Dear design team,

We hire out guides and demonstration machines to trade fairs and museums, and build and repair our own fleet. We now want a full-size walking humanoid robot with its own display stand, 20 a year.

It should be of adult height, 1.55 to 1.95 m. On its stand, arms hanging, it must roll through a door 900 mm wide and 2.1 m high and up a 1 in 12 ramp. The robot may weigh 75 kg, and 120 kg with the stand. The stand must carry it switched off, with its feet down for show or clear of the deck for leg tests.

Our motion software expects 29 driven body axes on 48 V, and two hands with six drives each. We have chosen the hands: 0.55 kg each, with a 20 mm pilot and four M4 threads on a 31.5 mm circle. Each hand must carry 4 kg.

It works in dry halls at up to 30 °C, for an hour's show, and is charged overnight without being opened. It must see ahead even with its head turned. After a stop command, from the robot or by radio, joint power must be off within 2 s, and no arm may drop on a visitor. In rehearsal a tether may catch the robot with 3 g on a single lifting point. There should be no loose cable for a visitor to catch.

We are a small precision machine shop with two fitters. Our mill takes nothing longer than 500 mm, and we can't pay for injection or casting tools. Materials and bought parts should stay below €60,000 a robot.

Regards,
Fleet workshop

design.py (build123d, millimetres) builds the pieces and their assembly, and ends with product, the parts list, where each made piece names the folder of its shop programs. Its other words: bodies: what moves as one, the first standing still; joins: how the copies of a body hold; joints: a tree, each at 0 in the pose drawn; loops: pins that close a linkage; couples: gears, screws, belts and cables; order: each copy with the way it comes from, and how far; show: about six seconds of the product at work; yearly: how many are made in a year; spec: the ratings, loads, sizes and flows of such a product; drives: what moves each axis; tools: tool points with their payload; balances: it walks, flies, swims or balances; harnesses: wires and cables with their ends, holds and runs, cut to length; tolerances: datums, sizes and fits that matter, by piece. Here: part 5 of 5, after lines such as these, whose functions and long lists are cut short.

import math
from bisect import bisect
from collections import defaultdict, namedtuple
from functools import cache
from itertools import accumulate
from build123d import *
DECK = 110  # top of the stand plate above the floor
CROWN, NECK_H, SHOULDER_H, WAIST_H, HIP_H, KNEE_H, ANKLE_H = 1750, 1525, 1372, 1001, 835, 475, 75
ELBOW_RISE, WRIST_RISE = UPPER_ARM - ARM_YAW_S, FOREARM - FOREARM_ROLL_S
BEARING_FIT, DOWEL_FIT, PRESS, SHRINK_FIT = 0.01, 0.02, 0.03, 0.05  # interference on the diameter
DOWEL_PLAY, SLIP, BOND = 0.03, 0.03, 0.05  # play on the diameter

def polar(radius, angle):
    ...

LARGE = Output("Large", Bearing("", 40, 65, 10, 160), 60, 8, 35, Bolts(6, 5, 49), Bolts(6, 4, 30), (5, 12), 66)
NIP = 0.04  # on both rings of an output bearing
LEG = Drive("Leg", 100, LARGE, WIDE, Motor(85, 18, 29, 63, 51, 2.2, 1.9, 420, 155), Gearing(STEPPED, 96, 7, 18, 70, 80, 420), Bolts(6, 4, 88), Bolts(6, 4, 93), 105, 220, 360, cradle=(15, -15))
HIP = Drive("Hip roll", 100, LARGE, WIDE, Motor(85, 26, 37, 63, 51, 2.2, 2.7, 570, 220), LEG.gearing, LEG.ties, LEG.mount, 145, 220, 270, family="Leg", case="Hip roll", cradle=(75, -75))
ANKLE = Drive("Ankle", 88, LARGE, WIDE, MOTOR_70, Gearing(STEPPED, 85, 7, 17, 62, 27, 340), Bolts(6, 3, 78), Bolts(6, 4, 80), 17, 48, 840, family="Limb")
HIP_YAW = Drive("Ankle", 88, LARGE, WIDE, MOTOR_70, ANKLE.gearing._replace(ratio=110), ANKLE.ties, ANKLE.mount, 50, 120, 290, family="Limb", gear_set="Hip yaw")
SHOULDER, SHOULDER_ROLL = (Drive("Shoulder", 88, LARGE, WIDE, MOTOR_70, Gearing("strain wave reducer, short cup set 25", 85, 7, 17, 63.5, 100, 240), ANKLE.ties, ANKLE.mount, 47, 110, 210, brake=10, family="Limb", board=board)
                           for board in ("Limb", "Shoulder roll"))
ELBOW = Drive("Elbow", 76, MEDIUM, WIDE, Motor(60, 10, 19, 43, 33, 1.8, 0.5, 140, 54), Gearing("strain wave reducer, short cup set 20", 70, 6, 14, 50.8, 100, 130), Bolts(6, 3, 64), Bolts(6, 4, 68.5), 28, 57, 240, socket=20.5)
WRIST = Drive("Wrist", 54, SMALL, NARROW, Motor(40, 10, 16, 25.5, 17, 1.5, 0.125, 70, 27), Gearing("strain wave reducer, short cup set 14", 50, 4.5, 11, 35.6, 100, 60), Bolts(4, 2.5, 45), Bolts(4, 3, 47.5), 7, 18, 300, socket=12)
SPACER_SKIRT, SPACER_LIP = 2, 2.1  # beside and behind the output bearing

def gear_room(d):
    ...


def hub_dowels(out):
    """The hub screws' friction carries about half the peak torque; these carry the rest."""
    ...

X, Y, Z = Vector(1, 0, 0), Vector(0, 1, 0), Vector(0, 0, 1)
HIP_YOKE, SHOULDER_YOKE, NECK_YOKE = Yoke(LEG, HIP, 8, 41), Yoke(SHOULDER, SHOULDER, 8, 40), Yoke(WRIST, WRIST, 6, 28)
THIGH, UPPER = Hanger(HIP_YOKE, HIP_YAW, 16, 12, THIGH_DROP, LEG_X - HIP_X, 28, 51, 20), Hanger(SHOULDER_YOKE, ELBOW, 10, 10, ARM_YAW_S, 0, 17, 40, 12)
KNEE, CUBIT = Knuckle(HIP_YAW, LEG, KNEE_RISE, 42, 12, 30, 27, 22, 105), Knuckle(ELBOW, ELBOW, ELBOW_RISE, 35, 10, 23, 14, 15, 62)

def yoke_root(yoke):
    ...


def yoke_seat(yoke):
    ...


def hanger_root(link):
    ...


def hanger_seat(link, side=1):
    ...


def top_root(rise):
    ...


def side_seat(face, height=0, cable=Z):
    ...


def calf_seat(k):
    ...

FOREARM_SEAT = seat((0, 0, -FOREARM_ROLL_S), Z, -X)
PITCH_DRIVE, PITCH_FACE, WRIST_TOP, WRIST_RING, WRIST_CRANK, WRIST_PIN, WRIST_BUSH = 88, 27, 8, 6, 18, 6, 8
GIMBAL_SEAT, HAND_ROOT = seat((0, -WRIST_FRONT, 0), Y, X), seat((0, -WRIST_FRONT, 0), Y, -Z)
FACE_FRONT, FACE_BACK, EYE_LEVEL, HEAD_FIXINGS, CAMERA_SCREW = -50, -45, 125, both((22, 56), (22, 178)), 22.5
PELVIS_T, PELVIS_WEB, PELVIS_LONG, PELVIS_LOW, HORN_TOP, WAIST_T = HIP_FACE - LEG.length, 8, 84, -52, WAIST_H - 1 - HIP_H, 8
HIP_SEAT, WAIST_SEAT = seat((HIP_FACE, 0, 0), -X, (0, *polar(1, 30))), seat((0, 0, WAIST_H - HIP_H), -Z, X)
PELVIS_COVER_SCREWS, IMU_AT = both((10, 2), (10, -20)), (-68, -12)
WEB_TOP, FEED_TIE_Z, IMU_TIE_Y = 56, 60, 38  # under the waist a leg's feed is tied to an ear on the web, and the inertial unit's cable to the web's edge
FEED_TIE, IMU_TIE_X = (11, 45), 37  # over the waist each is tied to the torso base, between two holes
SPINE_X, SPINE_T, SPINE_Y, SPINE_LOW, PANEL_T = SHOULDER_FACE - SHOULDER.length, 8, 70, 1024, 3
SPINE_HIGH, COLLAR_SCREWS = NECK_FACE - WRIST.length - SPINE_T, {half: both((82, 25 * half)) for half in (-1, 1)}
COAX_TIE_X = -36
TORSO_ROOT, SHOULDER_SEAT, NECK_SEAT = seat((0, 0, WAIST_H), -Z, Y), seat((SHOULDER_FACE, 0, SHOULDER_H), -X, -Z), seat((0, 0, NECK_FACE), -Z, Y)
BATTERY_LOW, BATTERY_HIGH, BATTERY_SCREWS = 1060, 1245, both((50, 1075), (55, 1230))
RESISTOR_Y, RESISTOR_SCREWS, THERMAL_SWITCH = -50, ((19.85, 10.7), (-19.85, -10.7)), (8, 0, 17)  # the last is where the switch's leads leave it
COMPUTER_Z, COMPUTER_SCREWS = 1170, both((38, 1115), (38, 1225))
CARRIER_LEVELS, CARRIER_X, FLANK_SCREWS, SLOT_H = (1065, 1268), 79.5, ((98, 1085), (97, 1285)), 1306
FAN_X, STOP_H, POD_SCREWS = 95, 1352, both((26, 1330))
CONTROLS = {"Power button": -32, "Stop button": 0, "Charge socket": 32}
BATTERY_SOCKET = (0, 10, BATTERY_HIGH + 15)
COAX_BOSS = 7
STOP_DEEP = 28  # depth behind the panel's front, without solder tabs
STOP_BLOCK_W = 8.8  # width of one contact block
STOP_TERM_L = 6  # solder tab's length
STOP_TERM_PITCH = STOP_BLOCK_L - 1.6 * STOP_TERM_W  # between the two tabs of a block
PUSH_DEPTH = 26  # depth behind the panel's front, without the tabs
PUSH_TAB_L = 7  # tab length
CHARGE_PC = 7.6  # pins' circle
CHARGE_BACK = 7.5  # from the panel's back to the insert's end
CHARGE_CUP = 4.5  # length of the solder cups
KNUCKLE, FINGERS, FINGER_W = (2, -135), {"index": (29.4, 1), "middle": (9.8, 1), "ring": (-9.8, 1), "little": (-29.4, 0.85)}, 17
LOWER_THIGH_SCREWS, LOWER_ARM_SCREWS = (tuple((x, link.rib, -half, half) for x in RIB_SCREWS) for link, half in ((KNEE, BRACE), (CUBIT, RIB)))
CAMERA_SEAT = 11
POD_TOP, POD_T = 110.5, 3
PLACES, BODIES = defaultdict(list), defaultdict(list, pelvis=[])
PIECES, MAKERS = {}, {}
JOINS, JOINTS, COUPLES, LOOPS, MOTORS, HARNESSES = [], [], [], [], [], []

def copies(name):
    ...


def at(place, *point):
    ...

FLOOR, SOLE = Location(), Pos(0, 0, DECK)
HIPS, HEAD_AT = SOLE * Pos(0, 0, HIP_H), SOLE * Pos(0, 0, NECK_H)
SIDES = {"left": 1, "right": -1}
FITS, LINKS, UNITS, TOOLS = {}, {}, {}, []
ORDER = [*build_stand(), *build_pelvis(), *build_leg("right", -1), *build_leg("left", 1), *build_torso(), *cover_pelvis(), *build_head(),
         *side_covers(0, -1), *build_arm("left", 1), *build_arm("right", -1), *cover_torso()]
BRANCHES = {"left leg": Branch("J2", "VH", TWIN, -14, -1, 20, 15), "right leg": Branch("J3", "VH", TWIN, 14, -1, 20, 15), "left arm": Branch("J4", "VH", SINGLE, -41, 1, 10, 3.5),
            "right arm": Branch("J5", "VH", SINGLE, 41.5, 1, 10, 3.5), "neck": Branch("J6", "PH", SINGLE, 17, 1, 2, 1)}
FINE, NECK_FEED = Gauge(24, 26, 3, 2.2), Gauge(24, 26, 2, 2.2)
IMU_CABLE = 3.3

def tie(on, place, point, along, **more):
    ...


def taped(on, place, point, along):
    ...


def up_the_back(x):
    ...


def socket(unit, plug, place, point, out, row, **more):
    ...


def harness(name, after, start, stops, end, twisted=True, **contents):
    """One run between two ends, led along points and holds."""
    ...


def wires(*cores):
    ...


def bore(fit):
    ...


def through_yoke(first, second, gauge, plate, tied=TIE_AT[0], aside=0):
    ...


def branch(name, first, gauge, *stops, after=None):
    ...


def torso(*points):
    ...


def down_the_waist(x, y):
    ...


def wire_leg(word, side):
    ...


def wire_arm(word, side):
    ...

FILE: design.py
def wire_torso():
    def computer(task, by, end, y, **more):
        return socket(task, by, SOLE, ((SPINE_X + 13) * (1 if task == "Motion" else -1), y, COMPUTER_Z + 50 * end), Z * end, Y, **more)

    def outgoing(ref):
        return {"board": UNITS["power"], "ref": ref}

    def control(name, piece, deep, pitch):
        """The way in through the back panel, and the solder tags."""
        x = CONTROLS[name]
        return torso((x, 53, STOP_H - 24), (x, 63, STOP_H - 1)), socket(f"{name} {piece}", "solder", SOLE, (x, POD_TOP - deep, STOP_H), -Y, X, pitch=pitch, after=UNITS[f"{name} {piece}"])

    last, neck, nod = UNITS["power"], FITS["neck yaw"], FITS["neck pitch"]
    harness("battery", "@controls", socket("battery", "XT90", SOLE, BATTERY_SOCKET, Y, X), torso((0, 66, 1262)), outgoing("J1"), twisted=False,
            wires=[["GND", "a.1", "b.1", "AWG10 black silicone", 40], ["BATTERY", "a.2", "b.2", "AWG10 red silicone", 40]])
    harness("brake resistor", UNITS["resistor"], {**outgoing("J13"), "after": last}, [*torso((-34, 66, 1033)), taped(UNITS["torso base"], SOLE, (-44, 14, SPINE_LOW + 2.2), -Y), *torso((-43, RESISTOR_Y + 8, 1031))],
            socket("resistor", "lead", SOLE, (-25, RESISTOR_Y, SPINE_LOW + 8), -X, Y), wires=wires(("+48V_DUMP", 18, "red", 5), ("DUMP", 18, "brown", 5)))
    harness("thermal switch", UNITS["resistor"], {**outgoing("J14"), "after": last}, [*torso((34, 66, 1033)), taped(UNITS["torso base"], SOLE, (58, 14, SPINE_LOW + 1), -Y), *torso((45, RESISTOR_Y + 8, 1034))],
            socket("resistor", "lead", SOLE * Pos(0, RESISTOR_Y, SPINE_LOW), THERMAL_SWITCH, X, Y), wires=wires(("WATCHED", 24, "white", 0.02), ("ARMED", 24, "grey", 0.02)))
    harness("power button", "@controls", socket("battery", "JST PH 2", SOLE, (-21, *BATTERY_SOCKET[1:]), Y, X), *control("Power button", "body", PUSH_DEPTH + PUSH_TAB_L, 8), wires=wires(("ON", 26, "blue", 0.01), ("GND", 26, "black", 0.01)))
    harness("charge socket", "@controls", socket("battery", "XT30", SOLE, (21, *BATTERY_SOCKET[1:]), Y, X), *control("Charge socket", "pins", POD_T + CHARGE_BACK + CHARGE_CUP, CHARGE_PC), wires=wires(("GND", 18, "black", 5), ("CHARGE", 18, "red", 5)))
    lead_in, tags = control("Stop button", "contacts", STOP_DEEP + STOP_TERM_L, STOP_BLOCK_W)
    tabs = torso(*((x * STOP_BLOCK_W / 2, POD_TOP - STOP_DEEP - STOP_TERM_L, STOP_H + z * STOP_TERM_PITCH / 2) for x in (-1, 1) for z in (1, -1)))  # a wire to each tab of both blocks
    harness("stop button", "@controls", outgoing("J8"), [up_the_back(-25), *torso((-22, 62, 1275)), *lead_in], {**tags, "pins": {str(k): tab for k, tab in enumerate(tabs, 1)}},
            wires=wires(("ARMED", 26, "red", 0.01), ("STOP1", 26, "orange", 0.01), ("ARMED", 26, "red", 0.01), ("STOP2", 26, "violet", 0.01)))
    for (word, side), task, power, fan in zip(SIDES.items(), ("Motion", "Perception"), ("J9", "J10"), ("J11", "J12")):
        harness(task.lower() + " computer", last, outgoing(power), torso((80 * side, 70, 1083), (85 * side, 42, 1085)), computer(task, "JST XH 2", -1, 26), wires=wires(("+12V", 22, "red", 1.7), ("GND", 22, "black", 1.7)))
        harness(word + " fan", last, outgoing(fan), [], socket(word + " fan", "lead", SOLE, ((FAN_X - 10) * side, 78, COMPUTER_Z - 20), -Z, X), wires=wires(("+12V_AUX", 26, "red", 0.1), ("GND", 26, "black", 0.1)))
    pairs = [(f"CAN{out.ref[1]}{line}", 26, colour, 0.05) for out in BRANCHES.values() for line, colour in (("H", "yellow"), ("L", "green"))]
    harness("joint buses", last, outgoing("J7"), [up_the_back(20), *torso((32, 55, 1264), (70, 27, 1256))], computer("Motion", "JST GH 11", 1, 26), wires=wires(*pairs, ("GND", 26, "black", 0.1)))
    harness("network", last, computer("Motion", "RJ45", 1, 0), [taped(UNITS["battery"], SOLE, (0, 0, BATTERY_HIGH + 26), -X)], computer("Perception", "RJ45", 1, 0), cables=[{"kind": "Cat6", "d": 3.8, "from": "a", "to": "b"}])
    harness("chest camera", last, computer("Perception", "USB-C", 1, -24), torso((-62, -20, 1288), (-18, -28, SLOT_H)), socket("chest camera", "USB-C", SOLE, (0, -SPINE_Y - PANEL_T - CAMERA_SEAT, SLOT_H), Y, X),
            cables=[{"kind": "USB cable", "d": 3.5, "from": "a", "to": "b", "amps": 0.5}])
    cores = [[net, str(k), str(k), colour, amps] for k, (net, colour, amps) in enumerate((("+5V", "red", 0.4), ("GND", "black", 0.4), ("D+", "green", 0.02), ("D-", "white", 0.02)), 1)]
    over, under = tie(UNITS["torso base"], SOLE, (IMU_TIE_X, 0, SPINE_LOW + IMU_CABLE / 2), -X), tie(UNITS["left pelvis"], HIPS, (PELVIS_T + IMU_CABLE / 2, -IMU_TIE_Y, WEB_TOP - 2), -Y)
    harness("inertial unit", last, computer("Motion", "JST GH 5", -1, 0),  # supply and data are a twisted pair each; the screen's drain wire takes pin 5 at both ends
            [*torso((82, -10, 1068), (64, -12, 1050)), over, *torso((10, -3, SPINE_LOW - 2)), *down_the_waist(0, -3.8), at(HIPS, 11, -12, 66), under, at(HIPS, 26, -62, 42)],
            socket("imu", "JST GH 5", HIPS, (PELVIS_T + 7.5, IMU_AT[0], IMU_AT[1] + 11), Z, Y, fitted_in_place=True),
            cables=[{"kind": "2x2x0.05 screened robot cable", "d": IMU_CABLE, "from": "a", "to": "b", "cores": cores}])
    branch("neck", "neck yaw", NECK_FEED, up_the_back(-15), *torso((-13, 66, 1290)), taped(UNITS["back panel"], SOLE, (-12, SPINE_Y - 1.5, 1328), Z), *torso((10, 8, 1395)))
    through_yoke("neck yaw", "neck pitch", NECK_FEED, NECK_YOKE.plate, WRIST.length - NECK_YOKE.front - 12, -2)
    harness("head camera", "@head link", computer("Perception", "U.FL", 1, 26, exit=[-1, 0, 0]),
            [*torso((-104, 26, 1240), (-70, 18, 1275)), taped(UNITS["right spine"], SOLE, (SPINE_T + 0.6 - SPINE_X, 8, 1320), Z), *torso((-38, 10, 1355), (-46, 0, 1410)),
             tie(UNITS["top plate"], SOLE, (COAX_TIE_X, 0, SPINE_HIGH - 0.6), X),
             *bore(neck), at(neck.root, 9, 2.5, -4.5), tie(LINKS["neck frame"], neck.root, (21, 2.5, -4.5), (1, 0, 0), after=LINKS["neck frame"]),
             at(nod.place, 22, -2.5, WRIST.length + 5), at(nod.place, 6, 0, WRIST.length + 11), *bore(nod),
             at(nod.root, 8, 0, -4.6), tie(LINKS["head frame"], nod.root, (26, 0, -4.4), (1, 0, 0)), at(nod.root, 39, 0, 2), at(HEAD_AT, -10, 0, 52), at(HEAD_AT, -2, -30, 95)],
            socket("head camera", "U.FL", HEAD_AT, (0, FACE_FRONT + COAX_BOSS, EYE_LEVEL), Y, X, exit=[0, 0, -1]), cables=[{"kind": "flexible micro coax", "d": 1.13, "from": "a", "to": "b", "amps": 0.4}])


for limb in (wire_leg, wire_arm):
    for word_and_side in SIDES.items():
        limb(*word_and_side)
wire_torso()


# ---------------------------------------------------------------- Sizes that are held closer than the general tolerance
DOWEL_PLACE, SHIN_PLACE = 0.025, 0.035  # true position of dowel holes and pilots; the second holds over the shin frame's length
NIP_PLACE = 0.015  # plus or minus, on the faces that nip an output bearing
OUTPUT_FACES = {"Hip yoke": (LEG, yoke_root(HIP_YOKE)), "Left thigh frame": (HIP, hanger_root(THIGH)), "Right thigh frame": (HIP, hanger_root(THIGH)), "Lower thigh frame": (HIP_YAW, top_root(KNEE.rise)),
                "Shin frame": (LEG, side_seat(KNEE.face, cable=-Z)), "Ankle crank": (ANKLE, Plane.XY), "Torso base": (LEG, TORSO_ROOT), "Shoulder yoke": (SHOULDER, yoke_root(SHOULDER_YOKE)),
                "Upper arm frame": (SHOULDER, hanger_root(UPPER)), "Lower arm frame": (ELBOW, top_root(CUBIT.rise)), "Forearm frame": (ELBOW, side_seat(CUBIT.face, cable=-Z)),
                "Wrist fork": (WRIST, top_root(WRIST_RISE)), "Wrist crank": (WRIST, Plane.XY), "Hand bracket": (WRIST, HAND_ROOT), "Neck yoke": (WRIST, yoke_root(NECK_YOKE)), "Head frame": (WRIST, side_seat(NECK_YOKE.front))}
REAR_FACES = {"Pelvis half": (LEG, HIP_SEAT), "Hip yoke": (HIP, yoke_seat(HIP_YOKE)), "Left thigh frame": (HIP_YAW, hanger_seat(THIGH, 1)), "Right thigh frame": (HIP_YAW, hanger_seat(THIGH, -1)),
              "Lower thigh frame": (LEG, side_seat(KNEE.face)), "Spine plate": (SHOULDER, SHOULDER_SEAT), "Shoulder yoke": (SHOULDER, yoke_seat(SHOULDER_YOKE)), "Upper arm frame": (ELBOW, hanger_seat(UPPER)),
              "Lower arm frame": (ELBOW, side_seat(CUBIT.face)), "Forearm frame": (WRIST, FOREARM_SEAT), "Wrist fork": (WRIST, side_seat(PITCH_FACE, PITCH_DRIVE)), "Wrist gimbal": (WRIST, GIMBAL_SEAT),
              "Top plate": (WRIST, NECK_SEAT), "Neck yoke": (WRIST, yoke_seat(NECK_YOKE))}
FRONT_FACES = (("Waist plate", LEG, WAIST_SEAT), ("Shin frame", ANKLE, calf_seat(0)), ("Shin frame", ANKLE, calf_seat(1)))
TOLERANCES = {}


def hold(piece, *features):
    listed = TOLERANCES.setdefault(piece, {"general": "ISO 2768-mK", "features": []})["features"]
    listed += [feature for feature in features if feature not in listed]


def hold_holes(piece, face, level, d, where=((0, 0),)):
    position = SHIN_PLACE if piece == "Shin frame" else DOWEL_PLACE
    hold(piece, *({"at": at(face.location, *spot, level), "d": round(d, 2), "size": "H7", "position": position} for spot in where))


def hold_faces(piece, *faces):
    """Each is a (diameter, z) on a plane face of a turned piece."""
    hold(piece, *({"at": at(FLOOR, *polar(d / 2, 15), z), "place": NIP_PLACE} for d, z in faces))


def drive_tolerances(d):
    out, bore, race, room = d.output, d.output.bearing.bore, d.output.bearing.outside, gear_room(d)
    flange, case, housing = f"{out.name} output flange", f"{d.case} gear housing", f"{d.name} motor housing"
    spacer, back = ("Leg bearing clamp ring", d.z_gearing - SPACER_SKIRT) if d.clamped else (f"{d.family} bearing spacer", d.z_ring)
    hold_holes(flange, Plane.XY, 1, out.dowel[0] - DOWEL_FIT, d.link_dowels)
    hold_holes(flange, Plane.XY, d.z_gearing - 1, out.dowel[0] - DOWEL_FIT, hub_dowels(out))
    hold_holes(housing, Plane.XY, d.length - 1, d.mount_dowel[0] - DOWEL_FIT, d.mount_dowels)
    if out is LARGE:
        hold_holes(case, Plane.XY, 2, d.mount_dowel[0] - DOWEL_FIT, d.mount_dowels)
        hold_holes(case, Plane.XY, d.z_ring - 1, d.ring_dowel[0] - DOWEL_FIT, d.ring_dowels)
        hold_holes(housing, Plane.XY, d.z_wall + 1, d.ring_dowel[0] + DOWEL_PLAY, d.ring_dowels)
    hold_faces(flange, (bore + 1.5, d.z_bearing), (bore - 1.5, d.z_gearing - NIP))
    hold_faces(case, (race - 1.5, d.z_bearing), (room + (-1.5 if d.clamped else 1.5), back))
    hold_faces(spacer, (room - 1.5, back), (race - 1.5, d.z_gearing - NIP))


def frame_tolerances():
    for piece, (d, root) in OUTPUT_FACES.items():
        hold_holes(piece, root, -1, d.output.pilot)
        hold_holes(piece, root, -1, d.output.dowel[0] + DOWEL_PLAY, d.link_dowels)
    for piece, (d, face) in REAR_FACES.items():
        hold_holes(piece, face, d.length + 1, d.mount_dowel[0] + DOWEL_PLAY, d.mount_dowels)
    for piece, d, face in FRONT_FACES:
        hold_holes(piece, face, 0, d.mount_dowel[0] + DOWEL_PLAY, d.mount_dowels)
    rear = SHOULDER_SEAT.offset(SHOULDER.length).location
    TOLERANCES["Spine plate"]["datums"] = [at(rear, SHOULDER.mount.circle / 2, 0, 0), *(at(rear, *spot, SPINE_T / 2) for spot in SHOULDER.mount_dowels)]


for drive in (LEG, HIP, ANKLE, HIP_YAW, SHOULDER, ELBOW, WRIST):
    drive_tolerances(drive)
frame_tolerances()


def stride(word, lift, roll=0, yaw=0):
    return {f"{word} {name}": angle for name, angle in (("hip pitch", 2 * lift), ("knee", 3 * lift), ("ankle pitch", lift), ("hip roll", -roll), ("hip yaw", yaw), ("ankle roll", SIDES[word] * roll))}


def arm(word, *angles):
    return {f"{word} {name}": angle for name, angle in zip(("shoulder pitch", "shoulder roll", "arm yaw", "elbow", "forearm roll", "wrist pitch", "wrist yaw"), angles or [0] * 7)}


def grip(word, curl, thumb=0):
    return {**{f"{word} {name} finger": curl for name in FINGERS}, word + " thumb": thumb, word + " thumb base": -0.7 * thumb}


SHOW = [{"move": {**arm("left", 20, 5, -20, 55, 30, 10, 10), **arm("right", 20, 0, -22, 55, 40, 10, -10), **grip("left", -30, 20), **grip("right", -15, 20), "neck pitch": 20}, "seconds": 1},
        {"move": {**grip("left", 15, 25), **grip("right", 35, 25), **stride("left", 22), "waist": -20, "neck yaw": -25, "neck pitch": 0}, "seconds": 1},
        {"move": stride("left", 22, 10, 12), "seconds": 0.4},
        {"move": stride("left", 22), "seconds": 0.4},
        {"move": {**stride("left", 0), **stride("right", 22), "waist": 22, "neck yaw": 30}, "seconds": 1},
        {"move": {**stride("right", 0), **arm("right", 85, 20, -40, 60, 100, 0, 25), **grip("right", -12, 15), "waist": 0, "neck yaw": 0}, "seconds": 1},
        {"move": arm("right", 85, 20, -15, 60, 100, 0, -25), "seconds": 0.5},
        {"move": {**arm("left"), **arm("right"), **grip("left", 0), **grip("right", 0)}, "seconds": 1.2}]

if __name__ == "__main__":
    assembly = Compound(children=[
        *copies("Ankle bracket"),  # Ankle bracket
        *copies("Ankle bush"),  # Ankle bush
        *copies("Ankle cable tube"),  # Ankle cable tube
        *copies("Ankle crank"),  # Ankle crank
        *copies("Ankle cross"),  # Ankle cross
        *copies("Ankle motor housing"),  # Ankle motor housing
        *copies("Ankle motor rotor"),  # Ankle motor rotor
        *copies("Ankle motor stator"),  # Ankle motor stator
        *copies("Ankle reducer input"),  # Ankle reducer input
        *copies("Ankle reducer output"),  # Ankle reducer output
        *copies("Ankle reducer ring"),  # Ankle reducer ring
        *copies("Ankle rotor sleeve"),  # Ankle rotor sleeve
        *copies("Back panel"),  # Back panel
        *copies("Battery"),  # Battery
        *copies("Bearing 6702 inner ring"),  # Bearing 6702 inner ring
        *copies("Bearing 6702 outer ring"),  # Bearing 6702 outer ring
        *copies("Bearing 6704 inner ring"),  # Bearing 6704 inner ring
        *copies("Bearing 6704 outer ring"),  # Bearing 6704 outer ring
        *copies("Brake disc"),  # Brake disc
        *copies("Brake field"),  # Brake field
        *copies("Brake hub"),  # Brake hub
        *copies("Brake resistor"),  # Brake resistor
        *copies("Button screw M3x14"),  # Button screw M3x14
        *copies("Button screw M3x6"),  # Button screw M3x6
        *copies("Button screw M3x8"),  # Button screw M3x8
        *copies("Button screw M4x10"),  # Button screw M4x10
        *copies("Button screw M4x14"),  # Button screw M4x14
        *copies("Button screw M4x16"),  # Button screw M4x16
        *copies("Button screw M6x16"),  # Button screw M6x16
        *copies("Button screw M6x20"),  # Button screw M6x20
        *copies("Button screw M8x20"),  # Button screw M8x20
        *copies("Button screw M8x25"),  # Button screw M8x25
        *copies("Calf cover"),  # Calf cover
        *copies("Camera hood"),  # Camera hood
        *copies("Camera seat"),  # Camera seat
        *copies("Cap screw M2.5x25"),  # Cap screw M2.5x25
        *copies("Cap screw M2.5x6"),  # Cap screw M2.5x6
        *copies("Cap screw M2x6"),  # Cap screw M2x6
        *copies("Cap screw M3x10"),  # Cap screw M3x10
        *copies("Cap screw M3x12"),  # Cap screw M3x12
        *copies("Cap screw M3x14"),  # Cap screw M3x14
        *copies("Cap screw M3x16"),  # Cap screw M3x16
        *copies("Cap screw M3x18"),  # Cap screw M3x18
        *copies("Cap screw M3x30"),  # Cap screw M3x30
        *copies("Cap screw M3x35"),  # Cap screw M3x35
        *copies("Cap screw M3x8"),  # Cap screw M3x8
        *copies("Cap screw M4x10"),  # Cap screw M4x10
        *copies("Cap screw M4x12"),  # Cap screw M4x12
        *copies("Cap screw M4x16"),  # Cap screw M4x16
        *copies("Cap screw M4x20"),  # Cap screw M4x20
        *copies("Cap screw M4x35"),  # Cap screw M4x35
        *copies("Cap screw M5x12"),  # Cap screw M5x12
        *copies("Cap screw M5x16"),  # Cap screw M5x16
        *copies("Cap screw M5x20"),  # Cap screw M5x20
        *copies("Cap screw M6x16"),  # Cap screw M6x16
        *copies("Cap screw M6x35"),  # Cap screw M6x35
        *copies("Castor fork"),  # Castor fork
        *copies("Castor head"),  # Castor head
        *copies("Castor wheel"),  # Castor wheel
        *copies("Charge socket insert"),  # Charge socket insert
        *copies("Charge socket nut"),  # Charge socket nut
        *copies("Charge socket pins"),  # Charge socket pins
        *copies("Charge socket shell"),  # Charge socket shell
        *copies("Chest plate"),  # Chest plate
        *copies("Control pod"),  # Control pod
        *copies("Cover screw 2.9x13"),  # Cover screw 2.9x13
        *copies("Cover screw 2.9x16"),  # Cover screw 2.9x16
        *copies("Cover screw 2.9x19"),  # Cover screw 2.9x19
        *copies("Cover screw 2.9x25"),  # Cover screw 2.9x25
        *copies("Cover screw 2.9x9.5"),  # Cover screw 2.9x9.5
        *copies("Cuff front cover"),  # Cuff front cover
        *copies("Cuff rear cover"),  # Cuff rear cover
        *copies("Depth camera"),  # Depth camera
        *copies("Dowel pin 12x28"),  # Dowel pin 12x28
        *copies("Dowel pin 12x40"),  # Dowel pin 12x40
        *copies("Dowel pin 2.5x8"),  # Dowel pin 2.5x8
        *copies("Dowel pin 3x10"),  # Dowel pin 3x10
        *copies("Dowel pin 3x16"),  # Dowel pin 3x16
        *copies("Dowel pin 4x10"),  # Dowel pin 4x10
        *copies("Dowel pin 4x16"),  # Dowel pin 4x16
        *copies("Dowel pin 5x12"),  # Dowel pin 5x12
        *copies("Dowel pin 5x20"),  # Dowel pin 5x20
        *copies("Elbow bearing spacer"),  # Elbow bearing spacer
        *copies("Elbow cable tube"),  # Elbow cable tube
        *copies("Elbow cap"),  # Elbow cap
        *copies("Elbow driver board"),  # Elbow driver board
        *copies("Elbow end shield"),  # Elbow end shield
        *copies("Elbow gear housing"),  # Elbow gear housing
        *copies("Elbow lid"),  # Elbow lid
        *copies("Elbow motor housing"),  # Elbow motor housing
        *copies("Elbow motor rotor"),  # Elbow motor rotor
        *copies("Elbow motor stator"),  # Elbow motor stator
        *copies("Elbow reducer input"),  # Elbow reducer input
        *copies("Elbow reducer output"),  # Elbow reducer output
        *copies("Elbow reducer ring"),  # Elbow reducer ring
        *copies("Elbow rotor sleeve"),  # Elbow rotor sleeve
        *copies("Eye bolt"),  # Eye bolt
        *copies("Face cover"),  # Face cover
        *copies("Fan"),  # Fan
        *copies("Finger"),  # Finger
        *copies("Foot plate"),  # Foot plate
        *copies("Forearm frame"),  # Forearm frame
        *copies("Forearm front cover"),  # Forearm front cover
        *copies("Forearm rear cover"),  # Forearm rear cover
        *copies("Front collar"),  # Front collar
        *copies("Front panel"),  # Front panel
        *copies("Hand bracket"),  # Hand bracket
        *copies("Head camera"),  # Head camera
        *copies("Head frame"),  # Head frame
        *copies("Head rear cover"),  # Head rear cover
        *copies("Hip roll cable tube"),  # Hip roll cable tube
        *copies("Hip roll gear housing"),  # Hip roll gear housing
        *copies("Hip roll motor housing"),  # Hip roll motor housing
        *copies("Hip roll motor rotor"),  # Hip roll motor rotor
        *copies("Hip roll motor stator"),  # Hip roll motor stator
        *copies("Hip roll reducer input"),  # Hip roll reducer input
        *copies("Hip roll reducer output"),  # Hip roll reducer output
        *copies("Hip roll reducer ring"),  # Hip roll reducer ring
        *copies("Hip roll rotor sleeve"),  # Hip roll rotor sleeve
        *copies("Hip yaw reducer input"),  # Hip yaw reducer input
        *copies("Hip yaw reducer output"),  # Hip yaw reducer output
        *copies("Hip yaw reducer ring"),  # Hip yaw reducer ring
        *copies("Hip yoke"),  # Hip yoke
        *copies("Inertial unit"),  # Inertial unit
        *copies("Jam nut"),  # Jam nut
        *copies("Knee cap"),  # Knee cap
        *copies("Knee guard"),  # Knee guard
        *copies("Knee lid"),  # Knee lid
        *copies("Large output bearing inner ring"),  # Large output bearing inner ring
        *copies("Large output bearing outer ring"),  # Large output bearing outer ring
        *copies("Large output flange"),  # Large output flange
        *copies("Large output seal"),  # Large output seal
        *copies("Left flank"),  # Left flank
        *copies("Left palm"),  # Left palm
        *copies("Left shoulder front cover"),  # Left shoulder front cover
        *copies("Left shoulder rear cover"),  # Left shoulder rear cover
        *copies("Left side front cover"),  # Left side front cover
        *copies("Left side rear cover"),  # Left side rear cover
        *copies("Left thigh frame"),  # Left thigh frame
        *copies("Left thigh front cover"),  # Left thigh front cover
        *copies("Left thigh rear cover"),  # Left thigh rear cover
        *copies("Left upper arm front cover"),  # Left upper arm front cover
        *copies("Left upper arm rear cover"),  # Left upper arm rear cover
        *copies("Left-hand jam nut"),  # Left-hand jam nut
        *copies("Left-hand rod end"),  # Left-hand rod end
        *copies("Left-hand rod end ball"),  # Left-hand rod end ball
        *copies("Leg bearing clamp ring"),  # Leg bearing clamp ring
        *copies("Leg cable tube"),  # Leg cable tube
        *copies("Leg driver board"),  # Leg driver board
        *copies("Leg end shield"),  # Leg end shield
        *copies("Leg gear housing"),  # Leg gear housing
        *copies("Leg motor housing"),  # Leg motor housing
        *copies("Leg motor rotor"),  # Leg motor rotor
        *copies("Leg motor stator"),  # Leg motor stator
        *copies("Leg reducer input"),  # Leg reducer input
        *copies("Leg reducer output"),  # Leg reducer output
        *copies("Leg reducer ring"),  # Leg reducer ring
        *copies("Leg rotor sleeve"),  # Leg rotor sleeve
        *copies("Lifting post"),  # Lifting post
        *copies("Limb bearing spacer"),  # Limb bearing spacer
        *copies("Limb driver board"),  # Limb driver board
        *copies("Limb end shield"),  # Limb end shield
        *copies("Limb gear housing"),  # Limb gear housing
        *copies("Little finger"),  # Little finger
        *copies("Locking pin"),  # Locking pin
        *copies("Lower ankle rod"),  # Lower ankle rod
        *copies("Lower arm frame"),  # Lower arm frame
        *copies("Lower arm front cover"),  # Lower arm front cover
        *copies("Lower arm rear cover"),  # Lower arm rear cover
        *copies("Lower back cover"),  # Lower back cover
        *copies("Lower chest carrier"),  # Lower chest carrier
        *copies("Lower thigh frame"),  # Lower thigh frame
        *copies("Lower thigh front cover"),  # Lower thigh front cover
        *copies("Lower thigh rear cover"),  # Lower thigh rear cover
        *copies("Medium output bearing inner ring"),  # Medium output bearing inner ring
        *copies("Medium output bearing outer ring"),  # Medium output bearing outer ring
        *copies("Medium output flange"),  # Medium output flange
        *copies("Medium output seal"),  # Medium output seal
        *copies("Motion computer"),  # Motion computer
        *copies("Narrow cable anchor"),  # Narrow cable anchor
        *copies("Narrow motor code disc"),  # Narrow motor code disc
        *copies("Narrow output encoder ring"),  # Narrow output encoder ring
        *copies("Narrow tube bush"),  # Narrow tube bush
        *copies("Neck yoke"),  # Neck yoke
        *copies("Pelvis front cover"),  # Pelvis front cover
        *copies("Pelvis half"),  # Pelvis half
        *copies("Pelvis rear cover"),  # Pelvis rear cover
        *copies("Pelvis shield"),  # Pelvis shield
        *copies("Perception computer"),  # Perception computer
        *copies("Pin clip"),  # Pin clip
        *copies("Post flange"),  # Post flange
        *copies("Post gusset"),  # Post gusset
        *copies("Post socket"),  # Post socket
        *copies("Post tube"),  # Post tube
        *copies("Power board"),  # Power board
        *copies("Power button body"),  # Power button body
        *copies("Power button cap"),  # Power button cap
        *copies("Power button nut"),  # Power button nut
        *copies("Rear collar"),  # Rear collar
        *copies("Right flank"),  # Right flank
        *copies("Right palm"),  # Right palm
        *copies("Right shoulder front cover"),  # Right shoulder front cover
        *copies("Right shoulder rear cover"),  # Right shoulder rear cover
        *copies("Right side front cover"),  # Right side front cover
        *copies("Right side rear cover"),  # Right side rear cover
        *copies("Right thigh frame"),  # Right thigh frame
        *copies("Right thigh front cover"),  # Right thigh front cover
        *copies("Right thigh rear cover"),  # Right thigh rear cover
        *copies("Right upper arm front cover"),  # Right upper arm front cover
        *copies("Right upper arm rear cover"),  # Right upper arm rear cover
        *copies("Rod end"),  # Rod end
        *copies("Rod end ball"),  # Rod end ball
        *copies("Saddle"),  # Saddle
        *copies("Sensor bezel"),  # Sensor bezel
        *copies("Set screw M3x6"),  # Set screw M3x6
        *copies("Shin cover"),  # Shin cover
        *copies("Shin frame"),  # Shin frame
        *copies("Shoe"),  # Shoe
        *copies("Shoulder cable tube"),  # Shoulder cable tube
        *copies("Shoulder cap"),  # Shoulder cap
        *copies("Shoulder lid"),  # Shoulder lid
        *copies("Shoulder motor housing"),  # Shoulder motor housing
        *copies("Shoulder motor rotor"),  # Shoulder motor rotor
        *copies("Shoulder motor stator"),  # Shoulder motor stator
        *copies("Shoulder reducer input"),  # Shoulder reducer input
        *copies("Shoulder reducer output"),  # Shoulder reducer output
        *copies("Shoulder reducer ring"),  # Shoulder reducer ring
        *copies("Shoulder roll driver board"),  # Shoulder roll driver board
        *copies("Shoulder rotor sleeve"),  # Shoulder rotor sleeve
        *copies("Shoulder yoke"),  # Shoulder yoke
        *copies("Sliding tube"),  # Sliding tube
        *copies("Small output bearing inner ring"),  # Small output bearing inner ring
        *copies("Small output bearing outer ring"),  # Small output bearing outer ring
        *copies("Small output flange"),  # Small output flange
        *copies("Small output seal"),  # Small output seal
        *copies("Sole"),  # Sole
        *copies("Spine plate"),  # Spine plate
        *copies("Stand plate"),  # Stand plate
        *copies("Standoff"),  # Standoff
        *copies("Stop button body"),  # Stop button body
        *copies("Stop button contacts"),  # Stop button contacts
        *copies("Stop button head"),  # Stop button head
        *copies("Stop button nut"),  # Stop button nut
        *copies("Thumb"),  # Thumb
        *copies("Thumb base"),  # Thumb base
        *copies("Top plate"),  # Top plate
        *copies("Torso base"),  # Torso base
        *copies("Upper ankle rod"),  # Upper ankle rod
        *copies("Upper arm frame"),  # Upper arm frame
        *copies("Upper back cover"),  # Upper back cover
        *copies("Upper chest carrier"),  # Upper chest carrier
        *copies("Visor"),  # Visor
        *copies("Waist plate"),  # Waist plate
        *copies("Wide cable anchor"),  # Wide cable anchor
        *copies("Wide motor code disc"),  # Wide motor code disc
        *copies("Wide output encoder ring"),  # Wide output encoder ring
        *copies("Wide tube bush"),  # Wide tube bush
        *copies("Wrist bearing spacer"),  # Wrist bearing spacer
        *copies("Wrist bush"),  # Wrist bush
        *copies("Wrist cable tube"),  # Wrist cable tube
        *copies("Wrist cap"),  # Wrist cap
        *copies("Wrist crank"),  # Wrist crank
        *copies("Wrist driver board"),  # Wrist driver board
        *copies("Wrist end shield"),  # Wrist end shield
        *copies("Wrist fork"),  # Wrist fork
        *copies("Wrist gear housing"),  # Wrist gear housing
        *copies("Wrist gimbal"),  # Wrist gimbal
        *copies("Wrist lid"),  # Wrist lid
        *copies("Wrist link"),  # Wrist link
        *copies("Wrist motor housing"),  # Wrist motor housing
        *copies("Wrist motor rotor"),  # Wrist motor rotor
        *copies("Wrist motor stator"),  # Wrist motor stator
        *copies("Wrist pin"),  # Wrist pin
        *copies("Wrist reducer input"),  # Wrist reducer input
        *copies("Wrist reducer output"),  # Wrist reducer output
        *copies("Wrist reducer ring"),  # Wrist reducer ring
        *copies("Wrist rotor sleeve"),  # Wrist rotor sleeve
    ])

product = {
    "name": "Full-size humanoid robot on its display stand",
    "yearly": 20,
    "pieces": PIECES,
    "bodies": BODIES,
    "joins": JOINS,
    "joints": JOINTS,  # each range is the controller's, for that axis alone; it narrows them where limbs would meet, or an ankle's two axes ask more than its cranks reach
    "couples": COUPLES,
    "loops": LOOPS,
    "drives": MOTORS,
    "tools": TOOLS,
    "harnesses": HARNESSES,
    "order": ORDER,
    "show": SHOW,
    "tolerances": TOLERANCES,
    "balances": True,
    "spec": {"grams": 65000 + 31000, "volts": 48, "size": [None, None, DECK + CROWN]},  # robot and stand; both masses are estimates
}
